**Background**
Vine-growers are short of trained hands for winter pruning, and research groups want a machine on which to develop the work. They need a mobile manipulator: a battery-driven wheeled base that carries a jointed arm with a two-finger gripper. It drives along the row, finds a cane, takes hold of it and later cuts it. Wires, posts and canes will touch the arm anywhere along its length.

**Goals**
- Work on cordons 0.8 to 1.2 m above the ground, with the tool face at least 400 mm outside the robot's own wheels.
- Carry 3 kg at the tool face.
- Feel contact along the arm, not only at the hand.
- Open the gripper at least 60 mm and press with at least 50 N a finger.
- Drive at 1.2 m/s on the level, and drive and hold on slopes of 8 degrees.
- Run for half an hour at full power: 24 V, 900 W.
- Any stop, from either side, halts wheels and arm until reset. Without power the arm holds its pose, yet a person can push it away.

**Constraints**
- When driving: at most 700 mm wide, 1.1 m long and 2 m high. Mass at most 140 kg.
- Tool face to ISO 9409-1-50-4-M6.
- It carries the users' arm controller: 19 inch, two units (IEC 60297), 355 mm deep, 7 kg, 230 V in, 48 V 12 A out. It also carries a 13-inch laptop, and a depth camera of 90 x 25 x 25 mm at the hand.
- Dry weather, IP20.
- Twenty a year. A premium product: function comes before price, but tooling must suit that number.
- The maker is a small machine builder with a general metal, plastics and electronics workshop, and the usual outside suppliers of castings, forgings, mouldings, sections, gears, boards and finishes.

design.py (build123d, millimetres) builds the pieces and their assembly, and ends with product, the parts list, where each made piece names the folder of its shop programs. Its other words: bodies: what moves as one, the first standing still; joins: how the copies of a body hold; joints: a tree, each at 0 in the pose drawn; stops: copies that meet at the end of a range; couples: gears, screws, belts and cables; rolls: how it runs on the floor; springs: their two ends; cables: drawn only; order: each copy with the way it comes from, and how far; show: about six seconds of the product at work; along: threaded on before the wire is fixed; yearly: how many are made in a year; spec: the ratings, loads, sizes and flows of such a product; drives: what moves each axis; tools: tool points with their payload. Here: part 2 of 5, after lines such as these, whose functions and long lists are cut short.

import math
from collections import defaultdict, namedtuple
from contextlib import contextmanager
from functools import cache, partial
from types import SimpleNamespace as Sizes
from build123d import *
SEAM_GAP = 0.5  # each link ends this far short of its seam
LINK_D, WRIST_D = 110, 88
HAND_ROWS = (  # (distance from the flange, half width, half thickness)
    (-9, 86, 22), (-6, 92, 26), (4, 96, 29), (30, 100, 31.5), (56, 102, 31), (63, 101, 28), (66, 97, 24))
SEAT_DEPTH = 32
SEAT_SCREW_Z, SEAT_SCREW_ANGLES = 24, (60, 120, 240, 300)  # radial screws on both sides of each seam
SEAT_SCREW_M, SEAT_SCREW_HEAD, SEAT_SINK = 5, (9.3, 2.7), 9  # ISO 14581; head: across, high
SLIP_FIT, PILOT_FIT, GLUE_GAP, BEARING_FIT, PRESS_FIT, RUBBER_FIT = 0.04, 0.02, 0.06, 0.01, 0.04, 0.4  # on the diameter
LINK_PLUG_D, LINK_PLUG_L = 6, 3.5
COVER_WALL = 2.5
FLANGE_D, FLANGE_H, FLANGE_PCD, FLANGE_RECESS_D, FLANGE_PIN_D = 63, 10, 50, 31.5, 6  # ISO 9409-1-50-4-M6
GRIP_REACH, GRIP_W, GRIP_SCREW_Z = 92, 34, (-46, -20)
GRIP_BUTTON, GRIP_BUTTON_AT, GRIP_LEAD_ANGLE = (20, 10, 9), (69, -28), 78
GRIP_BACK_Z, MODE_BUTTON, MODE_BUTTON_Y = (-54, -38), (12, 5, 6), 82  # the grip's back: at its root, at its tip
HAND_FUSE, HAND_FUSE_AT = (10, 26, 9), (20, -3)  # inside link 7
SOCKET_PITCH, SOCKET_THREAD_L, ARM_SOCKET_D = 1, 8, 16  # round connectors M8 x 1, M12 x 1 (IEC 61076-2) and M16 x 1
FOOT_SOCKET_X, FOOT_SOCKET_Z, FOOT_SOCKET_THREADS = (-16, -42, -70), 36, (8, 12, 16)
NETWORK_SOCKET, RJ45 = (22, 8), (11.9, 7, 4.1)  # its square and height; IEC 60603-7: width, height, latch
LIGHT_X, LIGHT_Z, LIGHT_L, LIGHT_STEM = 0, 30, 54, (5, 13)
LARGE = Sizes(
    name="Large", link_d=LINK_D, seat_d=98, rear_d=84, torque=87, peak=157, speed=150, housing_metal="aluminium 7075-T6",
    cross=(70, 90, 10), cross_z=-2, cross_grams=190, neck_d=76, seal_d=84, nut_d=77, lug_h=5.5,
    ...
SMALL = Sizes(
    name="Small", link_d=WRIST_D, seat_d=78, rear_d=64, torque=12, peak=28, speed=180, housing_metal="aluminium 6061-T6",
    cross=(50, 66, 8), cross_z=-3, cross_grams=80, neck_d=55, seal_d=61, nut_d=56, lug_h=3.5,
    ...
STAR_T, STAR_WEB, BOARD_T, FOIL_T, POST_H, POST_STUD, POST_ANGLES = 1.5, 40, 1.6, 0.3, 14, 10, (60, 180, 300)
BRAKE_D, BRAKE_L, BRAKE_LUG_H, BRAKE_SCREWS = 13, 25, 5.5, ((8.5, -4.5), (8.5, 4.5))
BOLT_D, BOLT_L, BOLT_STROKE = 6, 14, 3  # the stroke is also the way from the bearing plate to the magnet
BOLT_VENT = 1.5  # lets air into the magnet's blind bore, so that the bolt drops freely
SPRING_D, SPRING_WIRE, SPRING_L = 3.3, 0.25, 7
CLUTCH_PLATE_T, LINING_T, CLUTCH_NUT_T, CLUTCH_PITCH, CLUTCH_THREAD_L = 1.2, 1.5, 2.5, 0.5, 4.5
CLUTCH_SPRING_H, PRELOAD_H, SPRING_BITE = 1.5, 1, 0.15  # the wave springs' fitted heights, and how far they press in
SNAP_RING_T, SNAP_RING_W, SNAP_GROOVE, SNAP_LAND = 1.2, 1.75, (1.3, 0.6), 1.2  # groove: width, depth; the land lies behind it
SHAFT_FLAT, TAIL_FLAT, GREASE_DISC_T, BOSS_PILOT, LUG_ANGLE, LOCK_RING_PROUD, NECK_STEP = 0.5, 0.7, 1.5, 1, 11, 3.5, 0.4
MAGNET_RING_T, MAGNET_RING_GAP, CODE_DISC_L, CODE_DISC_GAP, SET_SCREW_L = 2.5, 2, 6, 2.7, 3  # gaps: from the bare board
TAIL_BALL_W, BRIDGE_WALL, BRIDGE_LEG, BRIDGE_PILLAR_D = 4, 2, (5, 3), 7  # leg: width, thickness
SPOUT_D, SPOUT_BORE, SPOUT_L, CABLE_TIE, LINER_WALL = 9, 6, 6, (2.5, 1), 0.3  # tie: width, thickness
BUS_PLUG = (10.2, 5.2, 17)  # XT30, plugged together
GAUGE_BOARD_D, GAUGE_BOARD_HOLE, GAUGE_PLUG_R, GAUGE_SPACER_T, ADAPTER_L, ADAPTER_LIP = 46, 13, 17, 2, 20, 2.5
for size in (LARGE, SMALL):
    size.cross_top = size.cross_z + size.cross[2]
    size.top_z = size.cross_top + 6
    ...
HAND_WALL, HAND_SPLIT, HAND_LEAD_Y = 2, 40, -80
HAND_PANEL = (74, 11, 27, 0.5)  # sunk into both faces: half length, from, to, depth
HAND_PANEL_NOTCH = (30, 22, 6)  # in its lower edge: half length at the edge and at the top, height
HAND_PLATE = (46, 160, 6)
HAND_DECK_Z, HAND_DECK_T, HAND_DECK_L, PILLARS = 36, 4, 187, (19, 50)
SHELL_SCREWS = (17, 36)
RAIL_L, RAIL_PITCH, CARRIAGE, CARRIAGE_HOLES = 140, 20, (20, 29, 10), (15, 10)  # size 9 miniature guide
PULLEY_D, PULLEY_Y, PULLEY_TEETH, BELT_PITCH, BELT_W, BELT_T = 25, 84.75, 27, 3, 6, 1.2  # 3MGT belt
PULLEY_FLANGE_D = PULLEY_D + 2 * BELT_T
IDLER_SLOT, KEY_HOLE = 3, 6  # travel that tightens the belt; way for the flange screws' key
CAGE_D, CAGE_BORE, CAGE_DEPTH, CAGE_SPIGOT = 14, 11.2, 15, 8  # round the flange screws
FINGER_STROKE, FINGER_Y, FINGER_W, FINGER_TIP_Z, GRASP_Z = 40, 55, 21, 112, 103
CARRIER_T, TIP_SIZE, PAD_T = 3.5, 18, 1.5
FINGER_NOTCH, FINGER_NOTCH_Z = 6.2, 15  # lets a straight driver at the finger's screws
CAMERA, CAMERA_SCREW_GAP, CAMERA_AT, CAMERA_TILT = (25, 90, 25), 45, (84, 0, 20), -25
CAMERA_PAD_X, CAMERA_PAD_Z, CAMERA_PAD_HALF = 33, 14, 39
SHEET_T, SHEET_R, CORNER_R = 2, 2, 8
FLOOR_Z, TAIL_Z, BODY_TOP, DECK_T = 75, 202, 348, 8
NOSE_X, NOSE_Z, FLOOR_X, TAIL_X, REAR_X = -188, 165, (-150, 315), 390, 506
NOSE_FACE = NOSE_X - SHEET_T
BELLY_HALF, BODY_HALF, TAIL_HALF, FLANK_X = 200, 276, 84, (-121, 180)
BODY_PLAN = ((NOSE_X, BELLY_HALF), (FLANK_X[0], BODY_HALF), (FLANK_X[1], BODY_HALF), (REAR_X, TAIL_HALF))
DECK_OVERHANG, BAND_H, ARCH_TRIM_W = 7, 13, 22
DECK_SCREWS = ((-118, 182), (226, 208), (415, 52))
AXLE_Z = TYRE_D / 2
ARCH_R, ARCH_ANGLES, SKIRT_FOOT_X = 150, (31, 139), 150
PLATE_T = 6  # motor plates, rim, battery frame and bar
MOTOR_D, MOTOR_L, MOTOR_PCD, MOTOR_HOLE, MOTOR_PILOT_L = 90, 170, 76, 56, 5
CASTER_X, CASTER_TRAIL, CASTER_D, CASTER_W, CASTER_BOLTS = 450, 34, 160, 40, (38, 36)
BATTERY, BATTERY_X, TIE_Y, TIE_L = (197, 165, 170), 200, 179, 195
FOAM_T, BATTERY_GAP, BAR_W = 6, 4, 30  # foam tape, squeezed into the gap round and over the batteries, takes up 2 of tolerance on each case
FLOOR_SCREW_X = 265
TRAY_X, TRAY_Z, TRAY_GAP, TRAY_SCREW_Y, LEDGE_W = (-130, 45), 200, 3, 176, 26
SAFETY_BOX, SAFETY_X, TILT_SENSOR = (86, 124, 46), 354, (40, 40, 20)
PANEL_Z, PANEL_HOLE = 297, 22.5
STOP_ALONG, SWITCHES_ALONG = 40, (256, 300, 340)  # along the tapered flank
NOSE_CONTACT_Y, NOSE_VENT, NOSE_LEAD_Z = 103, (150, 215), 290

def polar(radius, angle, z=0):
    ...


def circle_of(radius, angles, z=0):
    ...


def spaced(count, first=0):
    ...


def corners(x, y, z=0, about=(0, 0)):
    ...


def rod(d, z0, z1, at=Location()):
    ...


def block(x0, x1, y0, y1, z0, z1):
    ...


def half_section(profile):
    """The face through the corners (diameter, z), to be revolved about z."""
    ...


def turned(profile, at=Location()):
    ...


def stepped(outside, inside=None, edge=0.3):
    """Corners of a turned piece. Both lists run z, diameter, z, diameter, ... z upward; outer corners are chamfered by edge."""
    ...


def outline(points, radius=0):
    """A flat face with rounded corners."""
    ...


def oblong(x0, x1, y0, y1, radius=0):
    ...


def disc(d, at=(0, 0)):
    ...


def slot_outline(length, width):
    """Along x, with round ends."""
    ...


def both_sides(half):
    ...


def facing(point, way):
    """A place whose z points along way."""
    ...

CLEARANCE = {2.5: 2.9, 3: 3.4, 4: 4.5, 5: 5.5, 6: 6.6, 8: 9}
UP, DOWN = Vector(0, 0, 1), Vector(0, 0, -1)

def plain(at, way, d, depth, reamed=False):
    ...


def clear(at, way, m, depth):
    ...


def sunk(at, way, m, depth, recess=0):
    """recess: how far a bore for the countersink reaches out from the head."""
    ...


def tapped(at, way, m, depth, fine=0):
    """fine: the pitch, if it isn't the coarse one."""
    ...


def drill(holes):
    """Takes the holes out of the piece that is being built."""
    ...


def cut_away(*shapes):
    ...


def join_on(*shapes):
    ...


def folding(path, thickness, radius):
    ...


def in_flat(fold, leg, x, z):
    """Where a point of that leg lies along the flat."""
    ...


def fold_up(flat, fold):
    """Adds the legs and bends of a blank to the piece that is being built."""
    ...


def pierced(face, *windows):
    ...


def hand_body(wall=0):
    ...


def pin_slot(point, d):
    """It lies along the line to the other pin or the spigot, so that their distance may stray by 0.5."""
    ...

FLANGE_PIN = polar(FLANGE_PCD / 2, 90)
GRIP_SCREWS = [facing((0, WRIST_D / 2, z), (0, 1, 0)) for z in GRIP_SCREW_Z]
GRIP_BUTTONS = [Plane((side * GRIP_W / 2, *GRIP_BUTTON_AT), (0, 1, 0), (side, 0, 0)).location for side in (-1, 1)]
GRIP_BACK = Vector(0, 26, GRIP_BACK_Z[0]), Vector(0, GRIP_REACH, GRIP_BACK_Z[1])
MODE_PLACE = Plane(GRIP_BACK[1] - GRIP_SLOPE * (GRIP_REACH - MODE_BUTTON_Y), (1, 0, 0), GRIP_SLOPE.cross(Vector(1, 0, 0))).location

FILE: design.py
@cache
def make_guiding_grip():
    """A shell that holds the enabling switch on one side, the guiding button on the other and the mode button on its back."""
    side = outline([*((p.Y, p.Z) for p in GRIP_BACK), *((p.Y, -13) for p in GRIP_BACK[::-1])], 6)
    inside = Plane.YZ.offset(COVER_WALL - GRIP_W / 2) * Face(side.outer_wire().offset_2d(-COVER_WALL))
    with BuildPart() as part:
        extrude(Plane.YZ * side, GRIP_W / 2, both=True)
        fillet(part.edges().group_by(Axis.X)[0] + part.edges().group_by(Axis.X)[-1], 4)
        cut_away(Solid.extrude(inside, (GRIP_W - 2 * COVER_WALL, 0, 0)).cut(*(rod(9.6, -10, 60, place) for place in GRIP_SCREWS)), rod(WRIST_D, -60, 0))
        for place, (length, width, _) in (*((place, GRIP_BUTTON) for place in GRIP_BUTTONS), (MODE_PLACE, MODE_BUTTON)):
            extrude(place * slot_outline(length + 0.2, width + 0.2), -COVER_WALL - 1, mode=Mode.SUBTRACT)
        for place in GRIP_SCREWS:
            cut_away(rod(CLEARANCE[3], -1, 6, place), rod(6.4, 5.5, 60, place))
    return part.part


def make_grip_button(size=GRIP_BUTTON, head=2):
    length, width, depth = size
    with BuildPart() as part:
        extrude(slot_outline(length + 1.5 * head, width + 1.5 * head), head)
        fillet(part.edges().group_by(Axis.Z)[-1], 0.75 * head)
        extrude(slot_outline(length, width), -depth)
    return part.part


def make_hand_fuse():
    x, y, z = HAND_FUSE
    return flat_piece(oblong(-x / 2, x / 2, -y / 2, y / 2, 2), z)


def make_link_plug():
    return turned_piece(stepped((-LINK_PLUG_L - 0.3, LINK_PLUG_D + RUBBER_FIT, -0.3), edge=0.6))


# ================================================================ arm: drive cartridge
def housing_profile(s):
    """As turned: its top rim is then milled away but for the stop lug."""
    spline_low, spline_top = s.spline_z
    ring_room = (spline_top - 2, s.cross[1] - 5) if s.spline_d < s.cross[1] - 5 else ()
    return stepped((s.rear_z, s.rear_d, -SEAT_DEPTH, s.seat_d - SLIP_FIT, -SEAM_GAP, s.seat_d - 0.8, s.top_z + s.lug_h),
                   (s.rear_z, s.stator_d + GLUE_GAP, s.stack_z, s.stator_d - 2, s.land_z, s.ball_seat, s.ball_z + s.ball_w, s.ball_d - 3, spline_low - 1.5,
                    s.cup_d + 2, spline_low, s.spline_d + SLIP_FIT, *ring_room, s.cross_z, s.cross[1], s.cross_top + 1.5, s.cross[1] + 1, s.top_z,
                    lug_bore(s), s.top_z + s.lug_h))


def snap_groove(s):
    """Diameter and both flanks. Its ring takes the gear's rearward thrust, 126 N at the large drive's peak, and leaves the rotor 0.1 of float."""
    width, depth = SNAP_GROOVE
    return s.ball_d + 2 * depth, s.ball_z - width, s.ball_z


def winding_room(s):
    """Inner and outer diameter of the channel in which the large motor's windings reach round the front bearing's boss."""
    return s.ball_d + 6, s.stator_d - 2


def lug_bore(s):
    return s.cross[1] + 2


def beside_lug(s, bore, z):
    """What is milled off a rim to leave one lug. The lugs of housing and sensor meet flat at 169 degrees to either side, before the leads wind up.
    In the large drive 157 N m put 255 MPa on their 13 mm2 and 280 on the root; its 7075 yields at 480."""
    wedge = outline([Vector(), *circle_of(s.seat_d, (-LUG_ANGLE / 2, LUG_ANGLE / 2))])
    lug = (pierced(disc(s.seat_d + 6), disc(lug_bore(s))) & wedge).faces()[0]
    return Solid.extrude(Pos(0, 0, z) * pierced(disc(s.seat_d + 4), disc(bore), lug), UP * s.lug_h)


def spline_screws(s, z=0):
    count = s.spline_screws[0]
    return circle_of(s.spline_pcd / 2, spaced(count, 180 / count), z)


def radial_threads(s, z):
    return [tapped(polar(s.seat_d / 2, angle, z), polar(-1, angle), SEAT_SCREW_M, 13 if s is SMALL else 11.5) for angle in SEAT_SCREW_ANGLES]


def housing_holes(s):
    return ([tapped(p, DOWN, 3, 7) for p in spline_screws(s, s.spline_z[0])]
            + [tapped(p, UP, 3, 7) for p in circle_of(s.post_r, POST_ANGLES, s.rear_z)])


def make_housing(s):
    with BuildPart() as part:
        revolve(half_section(housing_profile(s)), Axis.Z)
        cut_away(beside_lug(s, s.cross[1], s.top_z), rod(*snap_groove(s)))
        if s.wall_z > s.land_z:
            extrude(Plane.XY.offset(s.land_z) * pierced(*map(disc, winding_room(s)[::-1])), s.wall_z - s.land_z, dir=UP, mode=Mode.SUBTRACT)
        drill(housing_holes(s) + radial_threads(s, -SEAT_SCREW_Z))
    return part.part


def plate_profile(s):
    """Its boss reaches in under the windings; the bearing's outer ring floats in it."""
    boss_end = s.stack_z - s.stack - 1.5
    return stepped((s.plate_out, s.rear_d, s.rear_z, s.stator_d + GLUE_GAP - SLIP_FIT, s.plate_in, s.ball_d + 6, boss_end),
                   (s.plate_out, s.ball_d - 4, s.rear_ball_z - PRELOAD_H, s.ball_d + BEARING_FIT, boss_end))


def lead_holes(s):
    """One for each phase of the motor."""
    return circle_of(s.lead_r, [95 + k * s.lead_step for k in (-1, 0, 1)], s.plate_out)


def plate_holes(s):
    """Where the brake star sweeps over the leads' bushes, their heads are sunk flush."""
    through = s.flange_t + 3
    return [*(clear(p, UP, 3, through) for p in circle_of(s.post_r, POST_ANGLES, s.plate_out)),
            *(tapped((s.brake_r + x, y, s.plate_out), UP, 3, through) for x, y in BRAKE_SCREWS), *(plain(p, UP, s.lead_hole, through) for p in lead_holes(s)),
            *(plain(p, UP, s.lead_hole + 2, s.bush_sunk) for p in lead_holes(s) if s.bush_sunk)]


def make_bearing_plate(s):
    with BuildPart() as part:
        revolve(half_section(plate_profile(s)), Axis.Z)
        drill(plate_holes(s))
    return part.part


def shaft_profile(s):
    """From the tail: encoder ring, clutch, bearing, magnets, collar, bearing, wave generator."""
    journal = s.journal_d + BEARING_FIT
    return stepped((s.tail_z, s.ring_seat - GLUE_GAP, s.tail_z + MAGNET_RING_T, s.nose_d, s.rear_ball_z + 0.5, journal, s.rear_ball_z + s.ball_w,
                    s.middle_d - GLUE_GAP, s.stack_z, s.middle_d + 4, s.stack_z + 2, s.middle_d, s.ball_z, journal, s.ball_z + s.ball_w - 0.5,
                    s.nose_d - GLUE_GAP, s.nose_z), (s.tail_z, s.shaft_bore, s.nose_z))


def shaft_flat(s):
    """Drives the wave generator."""
    return block(s.nose_d / 2 - SHAFT_FLAT, s.nose_d / 2 + 2, -6, 6, s.spline_z[0] + 0.5, s.nose_z)


def tail_flat(s):
    """Two of these drive the clutch's plates."""
    return block(s.nose_d / 2 - TAIL_FLAT, s.nose_d, -6, 6, s.tail_z, s.rear_ball_z + 0.3)


def make_rotor_shaft(s):
    with BuildPart() as part:
        revolve(half_section(shaft_profile(s)), Axis.Z)
        cut_away(shaft_flat(s), tail_flat(s), tail_flat(s).rotate(Axis.Z, 180))
    return part.part


def sensor_profile(s):
    """As turned: the rim's underside is then milled away but for the stop lug. A recess in the hub centres the flexspline."""
    low = s.cross_z - 4.2
    return stepped((low, s.cross[0], s.cross_top, s.neck_d, s.rim_z - s.lug_h, s.seat_d - SLIP_FIT, SEAT_DEPTH),
                   (low, s.cross[0] - 6, s.hub_z[0], s.boss_d, s.boss_z, s.tube_seat, s.hub_z[1], s.recess_d, SEAT_DEPTH))


def sensor_windows(s):
    """The four windows between hub, rim and spokes."""
    quarter = (pierced(disc(s.cross[0] - 7), disc(s.hub_d)) & oblong(s.spoke_w / 2, 50, s.spoke_w / 2, 50)).faces()[0]
    return [quarter.fillet_2d(3.2, quarter.vertices()).rotate(Axis.Z, angle) for angle in spaced(4)]


def hub_screws(s, z=0):
    """The gauge board's screws lie between them."""
    count = s.hub_screws[0]
    return circle_of(s.hub_pcd / 2, spaced(count, s.gauge_screws[1][0] + 180 / count), z)


def sensor_holes(s):
    through = s.hub_z[1] - s.hub_z[0] + 2
    return [tapped(p, DOWN, s.hub_screws[1], through) for p in hub_screws(s, s.hub_z[1])] + [tapped(p, DOWN, 2.5, through)
            for p in circle_of(*s.gauge_screws, s.hub_z[1])]


def make_torque_sensor(s):
    """The rim runs in the crossed roller bearing, so that the spokes carry only the gear's torque."""
    with BuildPart() as part:
        revolve(half_section(sensor_profile(s)), Axis.Z)
        extrude([Pos(0, 0, s.hub_z[0]) * window for window in sensor_windows(s)], s.hub_z[1] - s.hub_z[0], dir=UP, mode=Mode.SUBTRACT)
        cut_away(beside_lug(s, s.neck_d + NECK_STEP, s.rim_z - s.lug_h))
        drill(sensor_holes(s) + radial_threads(s, SEAT_SCREW_Z))
    return part.part


SPANNER_SLOT = (5, 1.5)


def lock_ring_profile(s):
    top = s.top_z + LOCK_RING_PROUD
    return stepped((s.cross_top, s.cross[1] - 0.5, s.cross_top + 2, s.cross[1] + 1, top), (s.cross_top, s.seal_d - 2, s.cross_top + 3, s.seal_d, top))


def nut_profile(s):
    return stepped((s.cross_z - 4, s.nut_d, s.cross_z), (s.cross_z - 4, s.cross[0], s.cross_z))


def slotted_ring(profile, z):
    width, depth = SPANNER_SLOT
    with BuildPart() as part:
        revolve(half_section(profile), Axis.Z)
        with Locations((0, 0, z)):
            Box(120, width, 2 * depth, mode=Mode.SUBTRACT)
            Box(width, 120, 2 * depth, mode=Mode.SUBTRACT)
    return part.part


def make_lock_ring(s):
    return slotted_ring(lock_ring_profile(s), s.top_z + LOCK_RING_PROUD)


def make_bearing_nut(s):
    return slotted_ring(nut_profile(s), s.cross_z - 4)


def tube_profile(s):
    return stepped((s.tube_end, s.tube_seat - PILOT_FIT, s.disc_z, s.tube[0], s.boss_z, s.tube_seat + PRESS_FIT, s.hub_z[1]),
                   (s.tube_end, s.tube[1], s.hub_z[1]), 0.2)


def make_cable_tube(s):
    with BuildPart() as part:
        revolve(half_section(tube_profile(s)), Axis.Z)
    return part.part


def star_flat(s):
    """Three webs with hollow flanks. The star is loose on the shaft, and only the clutch turns it."""
    root, tip = s.nose_d / 2 + 3.5, s.star_d / 2
    with BuildSketch() as sketch:
        with BuildLine():
            for angle in spaced(3, 60):
                RadiusArc(polar(tip, angle - STAR_WEB / 2), polar(tip, angle + STAR_WEB / 2), -tip)
                RadiusArc(polar(tip, angle + STAR_WEB / 2), polar(root, angle + STAR_WEB), tip - root)
                RadiusArc(polar(root, angle + STAR_WEB), polar(root, angle + 120 - STAR_WEB), -root)
                RadiusArc(polar(root, angle + 120 - STAR_WEB), polar(tip, angle + 120 - STAR_WEB / 2), tip - root)
        make_face()
        Circle(s.nose_d / 2 + 0.1, mode=Mode.SUBTRACT)
    return sketch.sketch.face()


def lining_flat(s):
    """A wave spring squeezes the star between two of these, dry, at a friction of 0.35. Each clutch is set by its nut, on a torque gauge, to slip at
    1.1 N m in the large drive and 0.18 in the small. That holds 110 and 18 N m at the joint, where arm and load ask 85 and 7; with the gear's
    losses it gives way at 157 and 26, within the gear's peak."""
    return pierced(disc(s.middle_d), disc(s.nose_d + 0.2))


def clutch_plate_flat(s):
    """It carries a lining, and slides on the shaft's two flats."""
    with BuildSketch() as sketch:
        Circle(s.nose_d / 2 + 0.1)
        Rectangle(s.nose_d - 2 * TAIL_FLAT + 0.2, s.middle_d, mode=Mode.INTERSECT)
    return pierced(disc(s.middle_d), sketch.sketch.face())


def clutch_nut_flat(s):
    """Its hole is cut small, and then drilled and tapped."""
    return pierced(outline(circle_of(s.clutch_nut_flats / math.sqrt(3), spaced(6))), disc(s.nose_d - 2))


def clutch_nut_holes(s):
    return [tapped(UP * CLUTCH_NUT_T, DOWN, s.nose_d, CLUTCH_NUT_T + 1.5, CLUTCH_PITCH)]


def flat_piece(face, thickness, holes=()):
    with BuildPart() as part:
        extrude(face, thickness, dir=UP)
        if holes:
            drill(holes)
    return part.part


def grease_disc_flat(s):
    """Shuts the sensor's windows; it grips the flexspline's boss and the sensor's bore."""
    return pierced(disc(s.cross[0] - 6 + RUBBER_FIT), disc(s.boss_d - RUBBER_FIT))


def make_grease_disc(s):
    return flat_piece(grease_disc_flat(s), GREASE_DISC_T)


def make_brake_star(s):
    return flat_piece(star_flat(s), STAR_T)


def make_clutch_lining(s):
    return flat_piece(lining_flat(s), LINING_T)


def make_clutch_plate(s):
    return flat_piece(clutch_plate_flat(s), CLUTCH_PLATE_T)


def make_clutch_nut(s):
    return flat_piece(clutch_nut_flat(s), CLUTCH_NUT_T, clutch_nut_holes(s))


def spout(place):
    """A half pipe with a rounded lip. A cable tie draws the leads into it, so that they twist only inside the cable tube."""
    lip = SPOUT_L - 1.5
    pipe = turned([(SPOUT_BORE, 0), (SPOUT_D, 0), (SPOUT_D, lip), (SPOUT_D + 2, lip), (SPOUT_D + 2, SPOUT_L), (SPOUT_BORE + 2, SPOUT_L),
                   (SPOUT_BORE + 0.6, SPOUT_L - 0.6), (SPOUT_BORE, lip)])
    return (pipe & block(-SPOUT_D, 0, -SPOUT_D, SPOUT_D, 0, SPOUT_L)).moved(place)


def tail_spout(s):
    return Pos(0, 0, s.spout_z) * Rot(180, 0, 0)


def gauge_spout(s):
    return Pos(0, 0, s.gauge_z + BOARD_T)


def make_tail_bridge(s):
    """It stands on the drive board's screws, and holds the leads and the cable tube's bearing. That is bonded in where it runs true."""
    cup_d, top, (width, thickness) = s.tail_ball_d + 2 * BRIDGE_WALL, s.tube_end + TAIL_BALL_W, BRIDGE_LEG
    posts = circle_of(s.post_r, POST_ANGLES)
    with BuildPart() as part:
        with BuildSketch(Plane.XY.offset(s.bridge_z)):
            with PolarLocations(s.post_r / 2, len(posts), POST_ANGLES[0]):
                Rectangle(s.post_r, width)
        extrude(amount=thickness)
        join_on(rod(cup_d, s.spout_z, top), *(rod(BRIDGE_PILLAR_D, s.bridge_z, s.board_z - BOARD_T, Pos(p)) for p in posts))
        cut_away(turned([(0, s.spout_z), (SPOUT_BORE, s.spout_z), (SPOUT_BORE, s.tube_end - 1.1), (SPOUT_BORE + 1.2, s.tube_end - 0.5),
                         (s.tail_ball_d + 0.3, s.tube_end - 0.5), (s.tail_ball_d + 0.3, top - 0.4), (s.tail_ball_d + 1.1, top), (0, top)]))
        join_on(spout(tail_spout(s)))
        drill([clear(p + UP * s.bridge_z, UP, 3, POST_H) for p in posts])
    return part.part


def make_gauge_spacer(s):
    """It lies on the sensor's hub only, and keeps the gauge board clear of the spokes, their gauges and solder joints."""
    low = s.gauge_z - GAUGE_SPACER_T
    with BuildPart() as part:
        revolve(half_section(stepped((low, s.hub_d, s.gauge_z, GAUGE_BOARD_HOLE - 0.6, s.gauge_z + BOARD_T), (low, SPOUT_BORE, s.gauge_z + BOARD_T))), Axis.Z)
        join_on(spout(gauge_spout(s)))
        drill([clear(p, DOWN, 2.5, GAUGE_SPACER_T + 1) for p in circle_of(*s.gauge_screws, s.gauge_z)])
    return part.part


BOLT_PROFILE = stepped((0, BOLT_D - 0.05, BOLT_L), (0, BOLT_VENT, BOLT_L))
ADAPTER_PROFILE = stepped((SEAT_DEPTH - ADAPTER_L, LARGE.seat_d - GLUE_GAP, SEAT_DEPTH, SMALL.seat_d + 8, SEAT_DEPTH + ADAPTER_LIP),
                          (SEAT_DEPTH - ADAPTER_L, SMALL.seat_d, SEAT_DEPTH, SMALL.seat_d - 6, SEAT_DEPTH + ADAPTER_LIP), 0.5)


def turned_piece(profile, holes=()):
    with BuildPart() as part:
        revolve(half_section(profile), Axis.Z)
        if holes:
            drill(holes)
    return part.part


def make_brake_bolt():
    return turned_piece(BOLT_PROFILE)


def make_brake_spring():
    return ring(SPRING_D - 2 * SPRING_WIRE, SPRING_D, 0, SPRING_L)


def adapter_holes():
    """A size wider than the link's, so that the screws pass freely."""
    return [clear(polar(LARGE.seat_d / 2, angle, SEAT_SCREW_Z), polar(-1, angle), SEAT_SCREW_M + 1, 12) for angle in SEAT_SCREW_ANGLES]


def make_adapter_ring():
    """Bonded into a large link, with jig pins through the holes, it gives the small cartridge of axis 5 its bore and shoulder."""
    return turned_piece(ADAPTER_PROFILE, adapter_holes())


def drive_board_flat(s):
    """Parts on z up; a notch for the brake magnet."""
    half = BRAKE_D / 2 + 0.5
    notch = oblong(s.brake_r - half, 60, -half, half, 3)
    return pierced(disc(s.rear_d), disc(s.tube[0] + 2), notch, *(disc(3.2, p) for p in circle_of(s.post_r, POST_ANGLES)))


def drive_plugs(s):
    """Upright sockets and the power lead's spring terminal, all between the code disc and the rim."""
    r = s.encoder_d / 2
    return {"power socket": Vector(r + 7.5, 10.5), "bus socket": Vector(r + 8.5, 17), "power lead": Vector(s.terminal_at),
            "bus lead": Vector(-10, r + 3.5), "gauges": Vector(2, r + 6), "panel": Vector(2, r + 13), "grip": Vector(-8, r + 12),
            "brake": Vector(r + 8.5, 17.5)}


def make_drive_board(s):
    pins = [drive_plugs(s)["power socket"] + Vector(side * 2.5, 0) for side in (-1, 1)]
    phases = [disc(s.lead_d - 0.4, (p.X, -p.Y)) for p in lead_holes(s)]
    return flat_piece(pierced(drive_board_flat(s), *(disc(2, p) for p in pins), *phases), BOARD_T)


def gauge_board_flat():
    return pierced(disc(GAUGE_BOARD_D), disc(GAUGE_BOARD_HOLE), *(disc(2.7, p) for s in (LARGE, SMALL) for p in circle_of(*s.gauge_screws)))


def make_gauge_board():
    return flat_piece(gauge_board_flat(), BOARD_T)


# Bought parts of the cartridge
def ring(bore, d, z0, z1, holes=()):
    return turned_piece(stepped((z0, d, z1), (z0, bore, z1)), holes)


def make_stator(s):
    low, back, turns = s.wall_z - 1 - s.stator_l, s.stack_z - s.stack, s.stator_d - 4
    return turned_piece(stepped((low, turns, back, s.stator_d, s.stack_z, turns, s.wall_z - 1),
                                (low, s.stator_bore + 2, back, s.stator_bore, s.stack_z, s.stator_bore + 2, s.wall_z - 1)))


def make_rotor(s):
    return ring(s.middle_d, s.stator_bore - 1, s.stack_z - s.stack, s.stack_z)


def make_circular_spline(s):
    return ring(s.cup_d + 0.4, s.spline_d, *s.spline_z, [plain(p, DOWN, 3.2, 12) for p in spline_screws(s, s.spline_z[1])])


def make_flexspline(s):
    low, floor, top, boss = s.spline_z[0], s.hub_z[0] - 2, s.boss_z, s.boss_d - PILOT_FIT
    return turned_piece([(s.cup_d - 1, low), (s.cup_d, low), (s.cup_d, floor), (boss, floor), (boss, top), (s.shaft_bore, top), (s.shaft_bore, top - s.boss_t),
                         (boss, top - s.boss_t), (boss, floor - 0.5), (s.cup_d - 1, floor - 0.5)],
                        [clear(p, DOWN, s.hub_screws[1], 6) for p in hub_screws(s, top)])


def make_wave_generator(s):
    """Its hub bears on the front bearing's inner ring."""
    low = s.ball_z + s.ball_w
    with BuildPart() as part:
        revolve(half_section(stepped((low, s.middle_d, s.spline_z[0] + 0.5, s.cup_d - 1.4, s.nose_z), (low, s.nose_d, s.nose_z))), Axis.Z)
        join_on(shaft_flat(s))
    return part.part


def make_lead_bush(s):
    d, length = s.lead_hole + RUBBER_FIT, s.plate_in - s.plate_out - s.bush_sunk
    return turned_piece([(s.lead_d, -1), (d + 1.2, -1), (d + 1.2, 0), (d, 0), (d, length), (s.lead_d, length)])


def make_wave_spring(bore, d, height, thickness):
    """Four waves. It stands on z = 0."""
    rise = (height + SPRING_BITE - thickness) / 2
    rims = [Edge.make_spline([polar(across / 2, angle, rise * (1 - math.cos(math.radians(4 * angle)))) for angle in spaced(32)], periodic=True)
            for across in (bore, d)]
    with BuildPart() as part:
        add(Solid.extrude(Face.make_surface_from_curves(*rims), UP * thickness))
    return part.part


def make_snap_ring(s):
    d, _, top = snap_groove(s)
    with BuildPart() as part:
        with BuildSketch(Plane.XY.offset(top)):
            Circle(d / 2)
            Circle(d / 2 - SNAP_RING_W, mode=Mode.SUBTRACT)
            Rectangle(5, d, align=(Align.CENTER, Align.MIN), mode=Mode.SUBTRACT)
        extrude(amount=-SNAP_RING_T)
    return part.part


def make_tube_liner(s):
    return ring(s.liner_bore, s.liner_bore + 2 * LINER_WALL, s.tube_end, s.hub_z[1])


def make_cable_tie():
    """Round a spout and the leads in it."""
    (width, thickness), r = CABLE_TIE, SPOUT_D / 2
    with BuildPart() as part:
        with BuildSketch(Plane.XY.offset(SPOUT_L - 1.6 - width)):
            for grow, mode in ((thickness, Mode.ADD), (0, Mode.SUBTRACT)):
                with BuildLine():
                    for reach in (-r - grow, SPOUT_BORE / 2 + grow):
                        ThreePointArc((0, -r - grow), (reach, 0), (0, r + grow))
                make_face(mode=mode)
            with Locations((-r - thickness - 1, 0)):
                Rectangle(3, 4.5)
        extrude(amount=width)
    return part.part


def make_v_ring(s):
    """It grips the cable tube, and its lip runs on the end of the rotor shaft."""
    d = s.tube[0]
    return turned_piece([(d - RUBBER_FIT, 2), (d + 1.2, 2), (d + 2.8, -0.2), (d + 4.2, -0.2), (d + 2.6, 2), (d + 5, 2), (d + 4, 4.5), (d - RUBBER_FIT, 4.5)])


def code_disc_screw(s):
    return facing(polar((s.tube_seat - PILOT_FIT) / 2 + SET_SCREW_L, 90, s.tube_end + TAIL_BALL_W / 2), (0, 1, 0))


def make_code_disc(s):
    """Its hub runs in the bridge's bearing, 4 behind the code track."""
    outside = (s.tube_end, s.journal_d - PILOT_FIT, s.tube_end + TAIL_BALL_W, s.tail_ring_d - 0.3, s.disc_z - 1, s.encoder_d, s.disc_z)
    with BuildPart() as part:
        revolve(half_section(stepped(outside, (s.tube_end, s.tube_seat, s.disc_z), 0.35)), Axis.Z)
        cut_away(rod(3, -SET_SCREW_L - 1, 1, code_disc_screw(s)))
    return part.part


def make_bus_plug():
    """Keyed by its two cut corners."""
    x, y, z = BUS_PLUG
    with BuildPart() as part:
        extrude(oblong(-x / 2, x / 2, -y / 2, y / 2), z)
        chamfer(part.edges().filter_by(Axis.Z).group_by(Axis.X)[-1], 1.5)
    return part.part

def make_race(bore, d, width):
    return ring(bore, d, 0, width)


def ball_row(inner_d, width, play=0):
    return rod(inner_d + 2 + 2 * play, 0.3 * width - play, 0.7 * width + play) - rod(inner_d, 0, width)


def make_inner_ring(bore, inner_d, width):
    with BuildPart() as part:
        join_on(make_race(bore, inner_d, width), ball_row(inner_d, width))
    return part.part


def make_outer_ring(inner_d, d, width):
    with BuildPart() as part:
        add(make_race(inner_d + 0.5, d, width))
        cut_away(ball_row(inner_d, width, SLIP_FIT))
    return part.part


def make_seal(s):
    z, lip, rim = s.cross_top + 3, s.neck_d - RUBBER_FIT, s.seal_d + RUBBER_FIT
    return turned_piece([(lip, z + 1), (lip + 2, z + 2.5), (rim - 2, z + 2.5), (rim - 2, z), (rim, z), (rim, z + 4), (lip + 1, z + 4), (lip, z + 2)])


def make_gauge_foil(s):
    reach = s.cross[0] / 2 - 4
    with BuildPart() as part:
        with BuildSketch():
            Circle(s.hub_d / 2 - 0.5)
            Rectangle(2 * reach, s.spoke_w)
            Rectangle(s.spoke_w, 2 * reach)
            Circle(s.tube[0] / 2, mode=Mode.SUBTRACT)
            with Locations(circle_of(*s.gauge_screws)):
                Circle(1.5, mode=Mode.SUBTRACT)
        extrude(amount=FOIL_T)
    return part.part


def make_brake_magnet():
    """z = 0 is the bearing plate; the bolt's bore opens toward it. On a 48 V pulse it draws the thrown bolt with 1.3 N (1.0 when hot) against
    the spring's 0.43, once the motor has turned the star off the bolt. On 0.6 W it then holds with 2.6 N against 0.68."""
    seat, (x, y) = -BOLT_STROKE - BOLT_L, BRAKE_SCREWS[1]
    with BuildPart() as part:
        add(rod(BRAKE_D, -BOLT_STROKE - BRAKE_L, -BOLT_STROKE))
        extrude(oblong(4, x + 3.2, -y - 3.2, y + 3.2, 2), -BRAKE_LUG_H)
        cut_away(rod(BOLT_D, seat, -BOLT_STROKE), rod(SPRING_D + 0.2, seat - SPRING_L, seat), *(rod(CLEARANCE[3], -BRAKE_LUG_H, 0, Pos(p)) for p in BRAKE_SCREWS))
    return part.part


def make_standoff(height, stud, depth=6):
    with BuildPart() as part:
        with BuildSketch():
            RegularPolygon(2.75, 6, major_radius=False)
        extrude(amount=height)
        join_on(rod(3, -stud, 0))
        cut_away(rod(3, height - depth, height))
    return part.part


# ================================================================ hand; z = 0 is the flange's face, the fingers slide along y
RAIL_Z = HAND_DECK_Z + HAND_DECK_T
CARRIER_Z = RAIL_Z + CARRIAGE[2]
BELT_Z = RAIL_Z + 2.5
FINGER_FEED = PULLEY_TEETH * BELT_PITCH / 360  # mm a degree
HAND_SCREWS = circle_of(FLANGE_PCD / 2, (45, 225))
RAIL_HOLES = [Vector(0, RAIL_PITCH * (k - 2.5)) for k in range(6)]
RAIL_SCREWS = RAIL_HOLES[1:-1]
HAND_BOARD, HAND_BOARD_Y, HAND_BOARD_SCREW, HAND_PLUGS = (40, 26), -67, 16, ((-12, 8.8), (11, 8.8))
HAND_BOARD_GAP, HAND_DRIVER_AT, THERMAL_PAD = 5, (11, -8.5), (10, 8)  # the pad lies behind the motor's driver
HAND_MOTOR_SCREWS = [Vector(x, PULLEY_Y - 14) for x in (-10, 10)]
LOWER_SHELL_SCREWS = corners(20.8, 28)
CAMERA_PAD_SCREWS = [facing((CAMERA_PAD_X, side * (CAMERA_PAD_HALF - 6), CAMERA_PAD_Z), (1, 0, 0)) for side in (-1, 1)]
CAMERA_PLACE = Pos(CAMERA_AT) * Rot(0, CAMERA_TILT, 0)
CARRIAGE_THREADS = corners(CARRIAGE_HOLES[0] / 2, CARRIAGE_HOLES[1] / 2)
CARRIAGE_SCREWS = [p for p in CARRIAGE_THREADS if p.Y < 0]


def hand_plate_outline():
    return oblong(-HAND_PLATE[0] / 2, HAND_PLATE[0] / 2, -HAND_PLATE[1] / 2, HAND_PLATE[1] / 2, 8)


def hand_plate_holes():
    t = HAND_PLATE[2]
    threads = [*corners(*PILLARS), *corners(*SHELL_SCREWS), *(Vector(x, HAND_BOARD_Y) for x in (-HAND_BOARD_SCREW, HAND_BOARD_SCREW))]
    return [*(clear(p + UP * t, DOWN, 6, t + 1) for p in HAND_SCREWS), *(tapped(p + UP * t, DOWN, 3, t + 1.5) for p in threads)]


def hand_plate_slot():
    return pin_slot(FLANGE_PIN, FLANGE_PIN_D)


def make_hand_plate():
    with BuildPart() as part:
        extrude(hand_plate_outline(), HAND_PLATE[2])
        extrude(disc(FLANGE_RECESS_D - SLIP_FIT), -3)
        extrude(hand_plate_slot(), HAND_PLATE[2], dir=UP, mode=Mode.SUBTRACT)
        drill(hand_plate_holes())
    return part.part


def hand_deck_flat():
    slot = Pos(0, -PULLEY_Y) * Rot(0, 0, 90) * slot_outline(IDLER_SLOT + CLEARANCE[4], CLEARANCE[4])
    return pierced(oblong(-25, 25, -HAND_DECK_L / 2, HAND_DECK_L / 2, 16), disc(8, (0, PULLEY_Y)), slot, *(disc(CAGE_SPIGOT + 0.2, p) for p in HAND_SCREWS))


def hand_deck_holes():
    top = UP * HAND_DECK_T
    return [*(sunk(p + top, DOWN, 3, 6) for p in (*corners(*PILLARS), *HAND_MOTOR_SCREWS)),
            *(tapped(p + top, DOWN, 3, 6) for p in (*RAIL_SCREWS, *LOWER_SHELL_SCREWS))]


def make_hand_deck():
    return flat_piece(hand_deck_flat(), HAND_DECK_T, hand_deck_holes())


def make_screw_cage():
    """A flange screw that has left its thread stops against this, with its tip still in the hand plate."""
    low, top = HAND_PLATE[2] + 0.3, HAND_DECK_Z + 3
    return turned_piece(stepped((low, CAGE_D, HAND_DECK_Z, CAGE_SPIGOT, top), (low, CAGE_BORE, low + CAGE_DEPTH, KEY_HOLE - 0.8, top)))


def hand_shell(z0, z1):
    """Adds the part of the hand's skin between two heights to the piece that is being built."""
    add(hand_body())
    add(block(-50, 50, -120, 120, z0, z1), mode=Mode.INTERSECT)
    cut_away(hand_body(HAND_WALL) & block(-50, 50, -120, 120, HAND_ROWS[0][0] + HAND_WALL, HAND_ROWS[-1][0] - HAND_WALL))


def make_hand_cover():
    top, (half, low, high, depth), (wide, narrow, notch) = HAND_ROWS[0][0], HAND_PANEL, HAND_PANEL_NOTCH
    panel = pierced(oblong(-half, half, low, high, 4), outline([(-wide, high), (-narrow, high - notch), (narrow, high - notch), (wide, high)]))
    with BuildPart() as part:
        hand_shell(top - 1, HAND_SPLIT - 0.2)
        cut_away(Solid.extrude(Plane.YZ.offset(-40) * panel, (80, 0, 0)) - hand_body(depth))
        join_on(*(rod(9, top + 1, 0, Pos(p)) for p in corners(*SHELL_SCREWS)))
        extrude(Plane.YZ.offset(CAMERA_PAD_X) * oblong(-CAMERA_PAD_HALF, CAMERA_PAD_HALF, CAMERA_PAD_Z - 6, CAMERA_PAD_Z + 6, 4), -8)
        cut_away(rod(FLANGE_D + 3, top - 1, 0.3), rod(9, top - 1, top + 4, Pos(0, HAND_LEAD_Y)), *(rod(2.3, -9, 1, place) for place in CAMERA_PAD_SCREWS))
        for p in corners(*SHELL_SCREWS):
            cut_away(rod(CLEARANCE[3], top, 1, Pos(p)), rod(6.4, top - 1, -4, Pos(p)))
    return part.part


def make_hand_front():
    bottom = HAND_ROWS[-1][0]
    with BuildPart() as part:
        hand_shell(HAND_SPLIT, bottom + 1)
        join_on(*(rod(8.4, RAIL_Z, bottom - 1, Pos(p)) for p in LOWER_SHELL_SCREWS))
        extrude(Plane.XY.offset(bottom - 4) * oblong(-FINGER_W / 2 - 1, FINGER_W / 2 + 1, -70, 70, 2), 6, mode=Mode.SUBTRACT)
        cut_away(*(rod(KEY_HOLE, bottom - 4, bottom + 1, Pos(p)) for p in HAND_SCREWS))
        # Room for the idler at the end of its slot
        cut_away(rod(PULLEY_FLANGE_D, HAND_SPLIT - 1, CARRIER_Z + 1, Pos(0, -PULLEY_Y - IDLER_SLOT / 2)))
        for p in LOWER_SHELL_SCREWS:
            cut_away(rod(CLEARANCE[3], RAIL_Z - 1, bottom, Pos(p)), rod(6.2, RAIL_Z + 4, bottom + 1, Pos(p)))
    return part.part


def make_finger_carrier():
    """Its jaws take one run of the belt, whose teeth lie in the grooves."""
    jaw, top = PULLEY_D / 2 - 0.05, BELT_Z + BELT_W - CARRIER_Z + 0.3
    with BuildPart() as part:
        extrude(oblong(-11, 16, -13, 13, 1), CARRIER_T)
        join_on(block(CARRIAGE[0] / 2 + 0.1, 16, -12, 12, -7.5, 0))
        cut_away(block(jaw, jaw + BELT_T + 0.1, -14, 14, -8, top), *(rod(CLEARANCE[3], -1, CARRIER_T, Pos(p)) for p in CARRIAGE_SCREWS))
        cut_away(*(rod(1.9, -8, top, Pos(jaw - 0.25, k * BELT_PITCH)) for k in range(-3, 4)))
    return part.part


FINGER_ROOT = CARRIER_Z + CARRIER_T
FINGER_SIDE = ((-13, 0), (10, 0), (10, 22), (-5, 40), (-5, 55), (-11, 55), (-11, 38), (2, 20), (2, 4), (-13, 4))  # (y, z) from the root
TIP_SCREW_Z = GRASP_Z - FINGER_ROOT


def finger_outline():
    face = outline(FINGER_SIDE)
    return face.fillet_2d(3.5, [v for v in face.vertices() if (round(v.X), round(v.Y)) in ((2, 4), (2, 20), (-5, 40), (10, 22), (-11, 38))])


def finger_holes():
    return [*(clear(p, UP, 3, 5) for p in CARRIAGE_SCREWS), tapped((0, -5, TIP_SCREW_Z), (0, -1, 0), 3, 7.5)]


def make_finger():
    with BuildPart() as part:
        extrude(Plane.YZ * finger_outline(), FINGER_W / 2, both=True)
        for p in CARRIAGE_SCREWS:
            cut_away(block(-FINGER_NOTCH / 2, FINGER_NOTCH / 2, -FINGER_NOTCH / 2, FINGER_NOTCH / 2, FINGER_NOTCH_Z, FINGER_TIP_Z).moved(Pos(p)))
        drill(finger_holes())
    return part.part


def make_fingertip():
    face, low = FINGER_STROKE - FINGER_Y + PAD_T, FINGER_TIP_Z - TIP_SIZE - FINGER_ROOT
    with BuildPart() as part:
        extrude(Plane.XY.offset(low) * oblong(-FINGER_W / 2 - 2, FINGER_W / 2 + 2, face, -2, 2), TIP_SIZE)
        cut_away(block(-FINGER_W / 2 - 0.2, FINGER_W / 2 + 0.2, -11.2, -5, low - 1, 55.2), rod(CLEARANCE[3], -1, 5, facing((0, -5, TIP_SCREW_Z), (0, 1, 0))))
    return part.part


def finger_pad_flat():
    """Two on each fingertip; a cane beds between them."""
    return oblong(-FINGER_W / 2, FINGER_W / 2, 1.5, TIP_SIZE / 2, 1)


def make_finger_pad():
    return flat_piece(finger_pad_flat(), PAD_T)


def make_camera_bracket():
    half = CAMERA_SCREW_GAP / 2 + 5
    with BuildPart() as part:
        join_on(block(CAMERA_PAD_X, CAMERA_PAD_X + 5, -CAMERA_PAD_HALF, CAMERA_PAD_HALF, CAMERA_PAD_Z - 7, CAMERA_PAD_Z + 7),
                block(CAMERA_PAD_X, CAMERA_AT[0] - 6, -12, 12, CAMERA_PAD_Z - 7, CAMERA_PAD_Z + 5))
        extrude(CAMERA_PLACE * oblong(-14, 12, -half, half, 4), -6)
        cut_away(block(-13, 13, -50, 50, 0, 30).moved(CAMERA_PLACE), *(rod(3.2, -1, 6, place) for place in CAMERA_PAD_SCREWS),
                 *(rod(CLEARANCE[3], -7, 1, CAMERA_PLACE * Pos(0, side * CAMERA_SCREW_GAP / 2)) for side in (-1, 1)))
    return part.part


def hand_board_flat():
    x, y = HAND_BOARD[0] / 2, HAND_BOARD[1] / 2
    return pierced(oblong(-x, x, -y, y, 2), *(disc(3.2, (side * HAND_BOARD_SCREW, 0)) for side in (-1, 1)))


def make_hand_board():
    return flat_piece(hand_board_flat(), BOARD_T)


# Bought parts of the hand
def make_camera():
    x, y, z = CAMERA
    with BuildPart() as part:
        extrude(oblong(-x / 2, x / 2, -y / 2, y / 2, x / 2 - 1), z)
        cut_away(*(rod(d, z - 1, z, Pos(0, at)) for d, at in ((9, -32), (9, -18), (12, 5), (9, 32))),
                 *(rod(3, 0, 5, Pos(0, side * CAMERA_SCREW_GAP / 2)) for side in (-1, 1)))
    return part.part


def make_thermal_pad():
    """Squeezed between board and plate, it takes the driver's heat to the flange."""
    x, y = THERMAL_PAD
    return flat_piece(oblong(-x / 2, x / 2, -y / 2, y / 2, 1), HAND_BOARD_GAP)


def make_hand_motor():
    with BuildPart() as part:
        extrude(Plane.XY.offset(HAND_DECK_Z) * oblong(-14, 14, PULLEY_Y - 22, PULLEY_Y + 10, 5), -22)
        join_on(rod(21, 0, 40, facing((0, PULLEY_Y - 22, HAND_DECK_Z - 11), (0, -1, 0))))
        cut_away(rod(6, HAND_DECK_Z - 15, HAND_DECK_Z, Pos(0, PULLEY_Y)), *(rod(3, HAND_DECK_Z - 7, HAND_DECK_Z, Pos(p)) for p in HAND_MOTOR_SCREWS))
    return part.part


def make_hand_motor_shaft():
    with BuildPart() as part:
        add(rod(5.95, HAND_DECK_Z - 15, CARRIER_Z))
        cut_away(block(2.5, 4, -4, 4, RAIL_Z + 1, CARRIER_Z))
    return part.part


def make_pulley(bore, flat):
    with BuildPart() as part:
        revolve(half_section(stepped((RAIL_Z + 1, PULLEY_FLANGE_D, BELT_Z - 0.3, PULLEY_D, BELT_Z + BELT_W + 0.3, PULLEY_FLANGE_D, CARRIER_Z),
                                     (RAIL_Z + 1, bore, CARRIER_Z), 0.2)), Axis.Z)
        if flat:
            join_on(block(2.5, 4, -3, 3, RAIL_Z + 1, CARRIER_Z))
    return part.part


def make_idler_pin():
    top = CARRIER_Z + 3
    with BuildPart() as part:
        revolve(half_section([(0, RAIL_Z - 11), (4, RAIL_Z - 11), (4, RAIL_Z), (10, RAIL_Z), (10, RAIL_Z + 0.9), (5, RAIL_Z + 0.9), (5, CARRIER_Z + 0.1),
                              (9, CARRIER_Z + 0.1), (9, top), (0, top)]), Axis.Z)
        cut_away(key_socket(3, top, 2))
    return part.part


def make_belt():
    with BuildPart() as part:
        with BuildSketch(Plane.XY.offset(BELT_Z)):
            SlotCenterToCenter(2 * PULLEY_Y, PULLEY_D + 2 * BELT_T, rotation=90)
            SlotCenterToCenter(2 * PULLEY_Y, PULLEY_D, rotation=90, mode=Mode.SUBTRACT)
        extrude(amount=BELT_W)
    return part.part


def rail_section(play):
    return outline([(s * (x + play), z) for s, run in ((1, 1), (-1, -1)) for x, z in ((4.5, 0), (4.5, 3), (3.5, 4), (4.5, 5), (4.5, 6.5 + play))[::run]])


def make_guide_rail():
    with BuildPart() as part:
        extrude(Plane.XZ * rail_section(0), RAIL_L / 2, both=True)
        for p in RAIL_HOLES:
            cut_away(rod(3.5, -1, 4, Pos(p)), rod(6, 3, 7, Pos(p)))
        join_on(*(block(-4.5, 4.5, side * RAIL_L / 2, side * (RAIL_L / 2 - 0.5), 0, 6.5) for side in (-1, 1)))  # end stops
    return part.part


def make_carriage():
    x, y, z = CARRIAGE
    with BuildPart() as part:
        add(block(-x / 2, x / 2, -y / 2, y / 2, 2, z))
        extrude(Plane.XZ * rail_section(0.03), y, both=True, mode=Mode.SUBTRACT)
        cut_away(*(rod(3, z - 3, z, Pos(p)) for p in CARRIAGE_THREADS))
    return part.part


def make_socket(thread, d, height):
    """A round panel socket with its plug's collar."""
    return turned_piece([(thread - 4, -SOCKET_THREAD_L), (thread, -SOCKET_THREAD_L), (thread, 0), (d, 0), (d, 3), (d - 3, 3), (d - 3, height),
                         (thread - 4, height)])


def make_network_socket():
    (side, height), (width, mouth, latch), thread_d = NETWORK_SOCKET, RJ45, FOOT_SOCKET_THREADS[2]
    with BuildPart() as part:
        extrude(oblong(-side / 2, side / 2, -side / 2, side / 2, 3), height)
        join_on(rod(thread_d, -SOCKET_THREAD_L, 0))
        cut_away(block(-width / 2, width / 2, -2, mouth - 2, 1, height), block(-latch / 2, latch / 2, -5, 0, 1, height))
    return part.part


def make_status_light():
    d, length = LIGHT_STEM
    with BuildPart() as part:
        extrude(oblong(-3, 3, -12, LIGHT_L - 12, 2.5), 3)
        add(rod(d - 0.1, -length, 0))
    return part.part


# ================================================================ base: welded body. Plates meet in open corners that the weld fills.
def flank_half(x):
    """Half the body's width at x, behind the wheels."""
    return BODY_HALF + (TAIL_HALF - BODY_HALF) * (x - FLANK_X[1]) / (REAR_X - FLANK_X[1])


TAPER_X = FLANK_X[1] + (REAR_X - FLANK_X[1]) * (BODY_HALF - BELLY_HALF) / (BODY_HALF - TAIL_HALF)  # where the flank meets the floor
ARCH_ENDS = [Vector(p.X, 0, AXLE_Z + p.Y) for p in circle_of(ARCH_R + SHEET_T, ARCH_ANGLES)]  # rear, front
BELLY = folding([(REAR_X, BODY_TOP), (REAR_X, TAIL_Z), (TAIL_X, TAIL_Z), (FLOOR_X[1], FLOOR_Z), (FLOOR_X[0], FLOOR_Z), (NOSE_X, NOSE_Z), (NOSE_X, BODY_TOP)],
                SHEET_T, SHEET_R)
REAR_PANEL = ((0, PANEL_Z), (36, 240))  # main switch, charging socket: (y, z)
NOSE_HOLE, DECK_HOLE = 18, 36  # for grommets
SCANNER_BOLTS = [(side * 28, 211) for side in (-1, 1)]
FLANK_STUD, NOSE_STUD_Y, STUD_HOLE = (139, 325), 150, 9  # blind plugs
FLOOR_SCREWS = [Vector(FLOOR_SCREW_X, side * TIE_Y) for side in (-1, 1)]  # they place the battery frame for welding
NOSE_PANEL = [(side * y, z) for y, z in ((NOSE_CONTACT_Y, 280), NOSE_VENT) for side in (-1, 1)]


def belly_flat():
    legs = BELLY.legs
    at_bend = [TAIL_HALF, flank_half(TAIL_X + 2), flank_half(FLOOR_X[1] + 1)]
    half = [(0, TAIL_HALF), *((s, y) for k, y in enumerate(at_bend) for s in (legs[k].end - 0.01, legs[k + 1].start + 0.01)),
            (in_flat(BELLY, 3, TAPER_X, FLOOR_Z), BELLY_HALF), (legs[-1].end, BELLY_HALF)]
    del half[1]
    return pierced(outline(both_sides(half)),
                   *(disc(PANEL_HOLE, (in_flat(BELLY, 0, REAR_X, z), y)) for y, z in REAR_PANEL),
                   *(disc(PANEL_HOLE, (in_flat(BELLY, 5, NOSE_X, z), y)) for y, z in NOSE_PANEL),
                   *(disc(CLEARANCE[6], (in_flat(BELLY, 5, NOSE_X, z), y)) for y, z in SCANNER_BOLTS),
                   disc(NOSE_HOLE, (in_flat(BELLY, 5, NOSE_X, NOSE_LEAD_Z), 0)),
                   *(disc(STUD_HOLE, (in_flat(BELLY, 5, NOSE_X, FLANK_STUD[1]), side * NOSE_STUD_Y)) for side in (-1, 1)),
                   *(disc(CLEARANCE[6], (in_flat(BELLY, 3, p.X, FLOOR_Z), p.Y)) for p in FLOOR_SCREWS),
                   *(disc(CLEARANCE[8], (in_flat(BELLY, 1, p.X, TAIL_Z), p.Y)) for p in corners(*CASTER_BOLTS, about=(CASTER_X, 0))))


def folded_piece(flat, fold, holes=()):
    with BuildPart() as part:
        fold_up(flat, fold)
        if holes:
            drill(holes)
    return part.part


def make_belly():
    """Rear wall, tail, floor and nose in one strip."""
    return folded_piece(belly_flat(), BELLY)


FLANK = folding(BODY_PLAN, SHEET_T, CORNER_R)  # its y is the robot's -z


def flank_flat(side):
    chamfer_leg, _, taper_leg = FLANK.legs

    def along(leg, x, z):
        return (in_flat(FLANK, leg, x, flank_half(x) if leg == 2 else BODY_HALF), -z * side)

    def on_arch(angle):
        p = polar(ARCH_R, angle)
        return along(1, p.X, AXLE_Z + p.Y)

    start, end = on_arch(ARCH_ANGLES[1]), on_arch(ARCH_ANGLES[0])
    with BuildSketch() as sketch:
        with BuildLine():
            Polyline(end, (taper_leg.start + 0.01, end[1]), along(2, TAPER_X, FLOOR_Z), along(2, FLOOR_X[1], FLOOR_Z), along(2, TAIL_X, TAIL_Z),
                     (taper_leg.end, -TAIL_Z * side),
                     (taper_leg.end, -BODY_TOP * side), (0, -BODY_TOP * side), (0, -NOSE_Z * side), (chamfer_leg.end - 0.01, start[1]), start)
            ThreePointArc(start, on_arch(90), end)
        make_face()
        with Locations([(in_flat(FLANK, 2, *BODY_PLAN[2]) + s, -PANEL_Z * side) for s in (STOP_ALONG, *SWITCHES_ALONG)]):
            Circle(PANEL_HOLE / 2, mode=Mode.SUBTRACT)
        with Locations(along(1, *FLANK_STUD)):
            Circle(STUD_HOLE / 2, mode=Mode.SUBTRACT)
    return sketch.sketch.face()


def make_right_flank():
    return folded_piece(flank_flat(1), FLANK)


def make_left_flank():
    """The right flank's mirror image."""
    return folded_piece(flank_flat(-1), FLANK)


def on_flank(along, side):
    leg = FLANK.legs[2]
    point = Vector(FLANK_X[1], BODY_HALF) + Vector(leg.way.X, leg.way.Z) * along
    out = Vector(-leg.way.Z, leg.way.X)
    point += out * SHEET_T
    return Plane((point.X, side * point.Y, PANEL_Z), UP, (out.X, side * out.Y, 0)).location


def facet_plane(points):
    """The plane of a flat plate of the right side, from its corners."""
    a, b, c = (Vector(p) for p in points[:3])
    return Plane(a, b - a, (b - a).cross(c - a))


def facet_flat(points):
    plane = facet_plane(points)
    return outline([tuple(plane.to_local_coords(Vector(p)))[:2] for p in points])


def facet_places(points):
    """Right and left; the left one is the same plate turned over."""
    plane = facet_plane(points)
    flip = lambda v: Vector(v.X, -v.Y, v.Z)
    return [plane.location, Plane(flip(plane.origin + plane.z_dir * SHEET_T), flip(plane.x_dir), -flip(plane.z_dir)).location]


REAR_EDGE_Z, FRONT_EDGE_Z = (AXLE_Z + polar(ARCH_R, angle).Y for angle in ARCH_ANGLES)
FACETS = {
    "Rear skirt": [(ARCH_ENDS[0].X, BODY_HALF, REAR_EDGE_Z), (FLANK_X[1], BODY_HALF, REAR_EDGE_Z), (TAPER_X, BELLY_HALF, FLOOR_Z),
                   (SKIRT_FOOT_X, BELLY_HALF, FLOOR_Z)],
    "Front skirt": [(NOSE_X, BELLY_HALF, NOSE_Z), (FLANK_X[0], BODY_HALF - 0.8, FRONT_EDGE_Z - 0.8), (FLOOR_X[0], BELLY_HALF, FLOOR_Z)],
    "Rear gusset": [(ARCH_ENDS[0].X, BELLY_HALF, REAR_EDGE_Z - 0.5), (ARCH_ENDS[0].X, BODY_HALF - 0.3, REAR_EDGE_Z - 0.5),
                    (SKIRT_FOOT_X, BELLY_HALF, FLOOR_Z + 0.5)],
    "Front gusset": [(ARCH_ENDS[1].X - 2.6, BODY_HALF - 1, FRONT_EDGE_Z - 1), (ARCH_ENDS[1].X - 2.6, BELLY_HALF, FRONT_EDGE_Z - 1),
                     (FLOOR_X[0] + 0.5, BELLY_HALF, FLOOR_Z + 0.5)]}


def make_facet(name):
    return flat_piece(facet_flat(FACETS[name]), SHEET_T)


ARCH_W = BODY_HALF - BELLY_HALF - 0.2


def make_wheel_arch():
    """Starts level at the origin and rolls up."""
    with BuildPart() as part:
        revolve(Plane.YZ * oblong(-ARCH_W / 2, ARCH_W / 2, 0, SHEET_T), Axis((0, 0, ARCH_R + SHEET_T), (0, -1, 0)), ARCH_ANGLES[1] - ARCH_ANGLES[0])
    return part.part


MOTOR_SCREWS = circle_of(MOTOR_PCD / 2, spaced(4, 45))
HOUSING_SCREWS = circle_of(MOTOR_PCD / 2, (0, 180))  # they keep the axle in place while its motor is off
TRAY_SCREW_X = (TRAY_X[0] + 40, TRAY_X[1] - 25)


def motor_plate_flat():
    """In the robot's x and z."""
    edge = outline([(FLOOR_X[0] + 2, FLOOR_Z), (SKIRT_FOOT_X + 8, FLOOR_Z), (SKIRT_FOOT_X + 8, 225), (70, 292), (-70, 292), (FLOOR_X[0] - 8, 225),
                    (FLOOR_X[0] - 8, 105)])
    return pierced(edge, disc(MOTOR_HOLE + 0.4, (0, AXLE_Z)), *(disc(CLEARANCE[6], (p.X, AXLE_Z + p.Y)) for p in MOTOR_SCREWS))


def motor_plate_holes():
    return [tapped((p.X, AXLE_Z + p.Y, PLATE_T), DOWN, 5, PLATE_T + 2) for p in HOUSING_SCREWS]


def make_motor_plate():
    return flat_piece(motor_plate_flat(), PLATE_T, motor_plate_holes())


def ledge_flat():
    """y = 0 is the line of the tray's screws."""
    edge = BELLY_HALF - PLATE_T - TRAY_SCREW_Y
    return oblong(TRAY_SCREW_X[0] - 15, TRAY_SCREW_X[1] + 15, edge - LEDGE_W, edge, 2)


def ledge_holes():
    return [tapped((x, 0, PLATE_T), DOWN, 5, PLATE_T + 2) for x in TRAY_SCREW_X]


def make_tray_ledge():
    return flat_piece(ledge_flat(), PLATE_T, ledge_holes())


DECK_SCREW_POINTS = [Vector(x, side * y) for x, y in DECK_SCREWS for side in (-1, 1)]


def body_plan(grow, radius):
    return outline([tuple(v)[:2] for v in outline(both_sides(BODY_PLAN)).outer_wire().offset_2d(grow, Kind.INTERSECTION).order_edges() for v in [v @ 0]],
                   radius)


BAND = folding([(NOSE_FACE, 0.5), *sorted((v.X, v.Y) for v in body_plan(SHEET_T, 0).vertices() if v.Y > 0), (REAR_X + SHEET_T, 0.5)], SHEET_T, SHEET_R)


def band_flat():
    return oblong(0, BAND.legs[-1].end, -BAND_H / 2, BAND_H / 2)


def make_top_band():
    """Half of the band round the body's top edge."""
    return folded_piece(band_flat(), BAND)


def arch_trim_flat():
    """In the robot's x and z; it stiffens the flank's edge over the wheel."""
    front, rear, top = FLANK_X[0] + 5, FLANK_X[1], BODY_TOP
    flank = outline([(front, FRONT_EDGE_Z), (0, FRONT_EDGE_Z), (0, REAR_EDGE_Z), (rear, REAR_EDGE_Z), (rear, top), (front, top)])
    return pierced((disc(2 * (ARCH_R + ARCH_TRIM_W), (0, AXLE_Z)) & flank).faces()[0], disc(2 * ARCH_R + 0.2, (0, AXLE_Z)))


def make_arch_trim():
    return flat_piece(arch_trim_flat(), SHEET_T)


def rim_flat():
    window = outline(both_sides([(-168, 150), (-104, 166), (-104, 258), (170, 258), (208, 236), (208, 192), (268, 192), (400, 112), (400, 38), (488, 44)]), 6)
    return pierced(body_plan(-0.02, CORNER_R), window)


def rim_holes():
    return [tapped(p + UP * PLATE_T, DOWN, 6, PLATE_T + 2) for p in DECK_SCREW_POINTS]


def make_rim():
    return flat_piece(rim_flat(), PLATE_T, rim_holes())


def caster_pad_flat():
    """It carries the tilt sensor, and on its tongue the safety controller."""
    (x, y), middle, ear = (size + 12 for size in CASTER_BOLTS), SAFETY_X - CASTER_X, SAFETY_BOX[1] / 2 + 16
    return outline(both_sides([(middle - 12, ear), (middle + 12, ear), (middle + 12, 20), (-x, 20), (-x, y), (x, y)]), 6)


def caster_pad_holes():
    return [*(tapped(p, DOWN, 8, PLATE_T + 5) for p in corners(*CASTER_BOLTS, PLATE_T + 2)),
            *(tapped(p, DOWN, 5, PLATE_T + 4) for size, x in ((SAFETY_BOX, SAFETY_X - CASTER_X), (TILT_SENSOR, 0)) for p in ear_points(size, (x, 0), PLATE_T + 2))]


def make_caster_pad():
    return flat_piece(caster_pad_flat(), PLATE_T + 2, caster_pad_holes())


def battery_window(inset=0):
    x, y = BATTERY[0] / 2 + BATTERY_GAP - inset, BATTERY[1] + BATTERY_GAP - inset
    return oblong(-x, x, -y, y, 9 - inset)
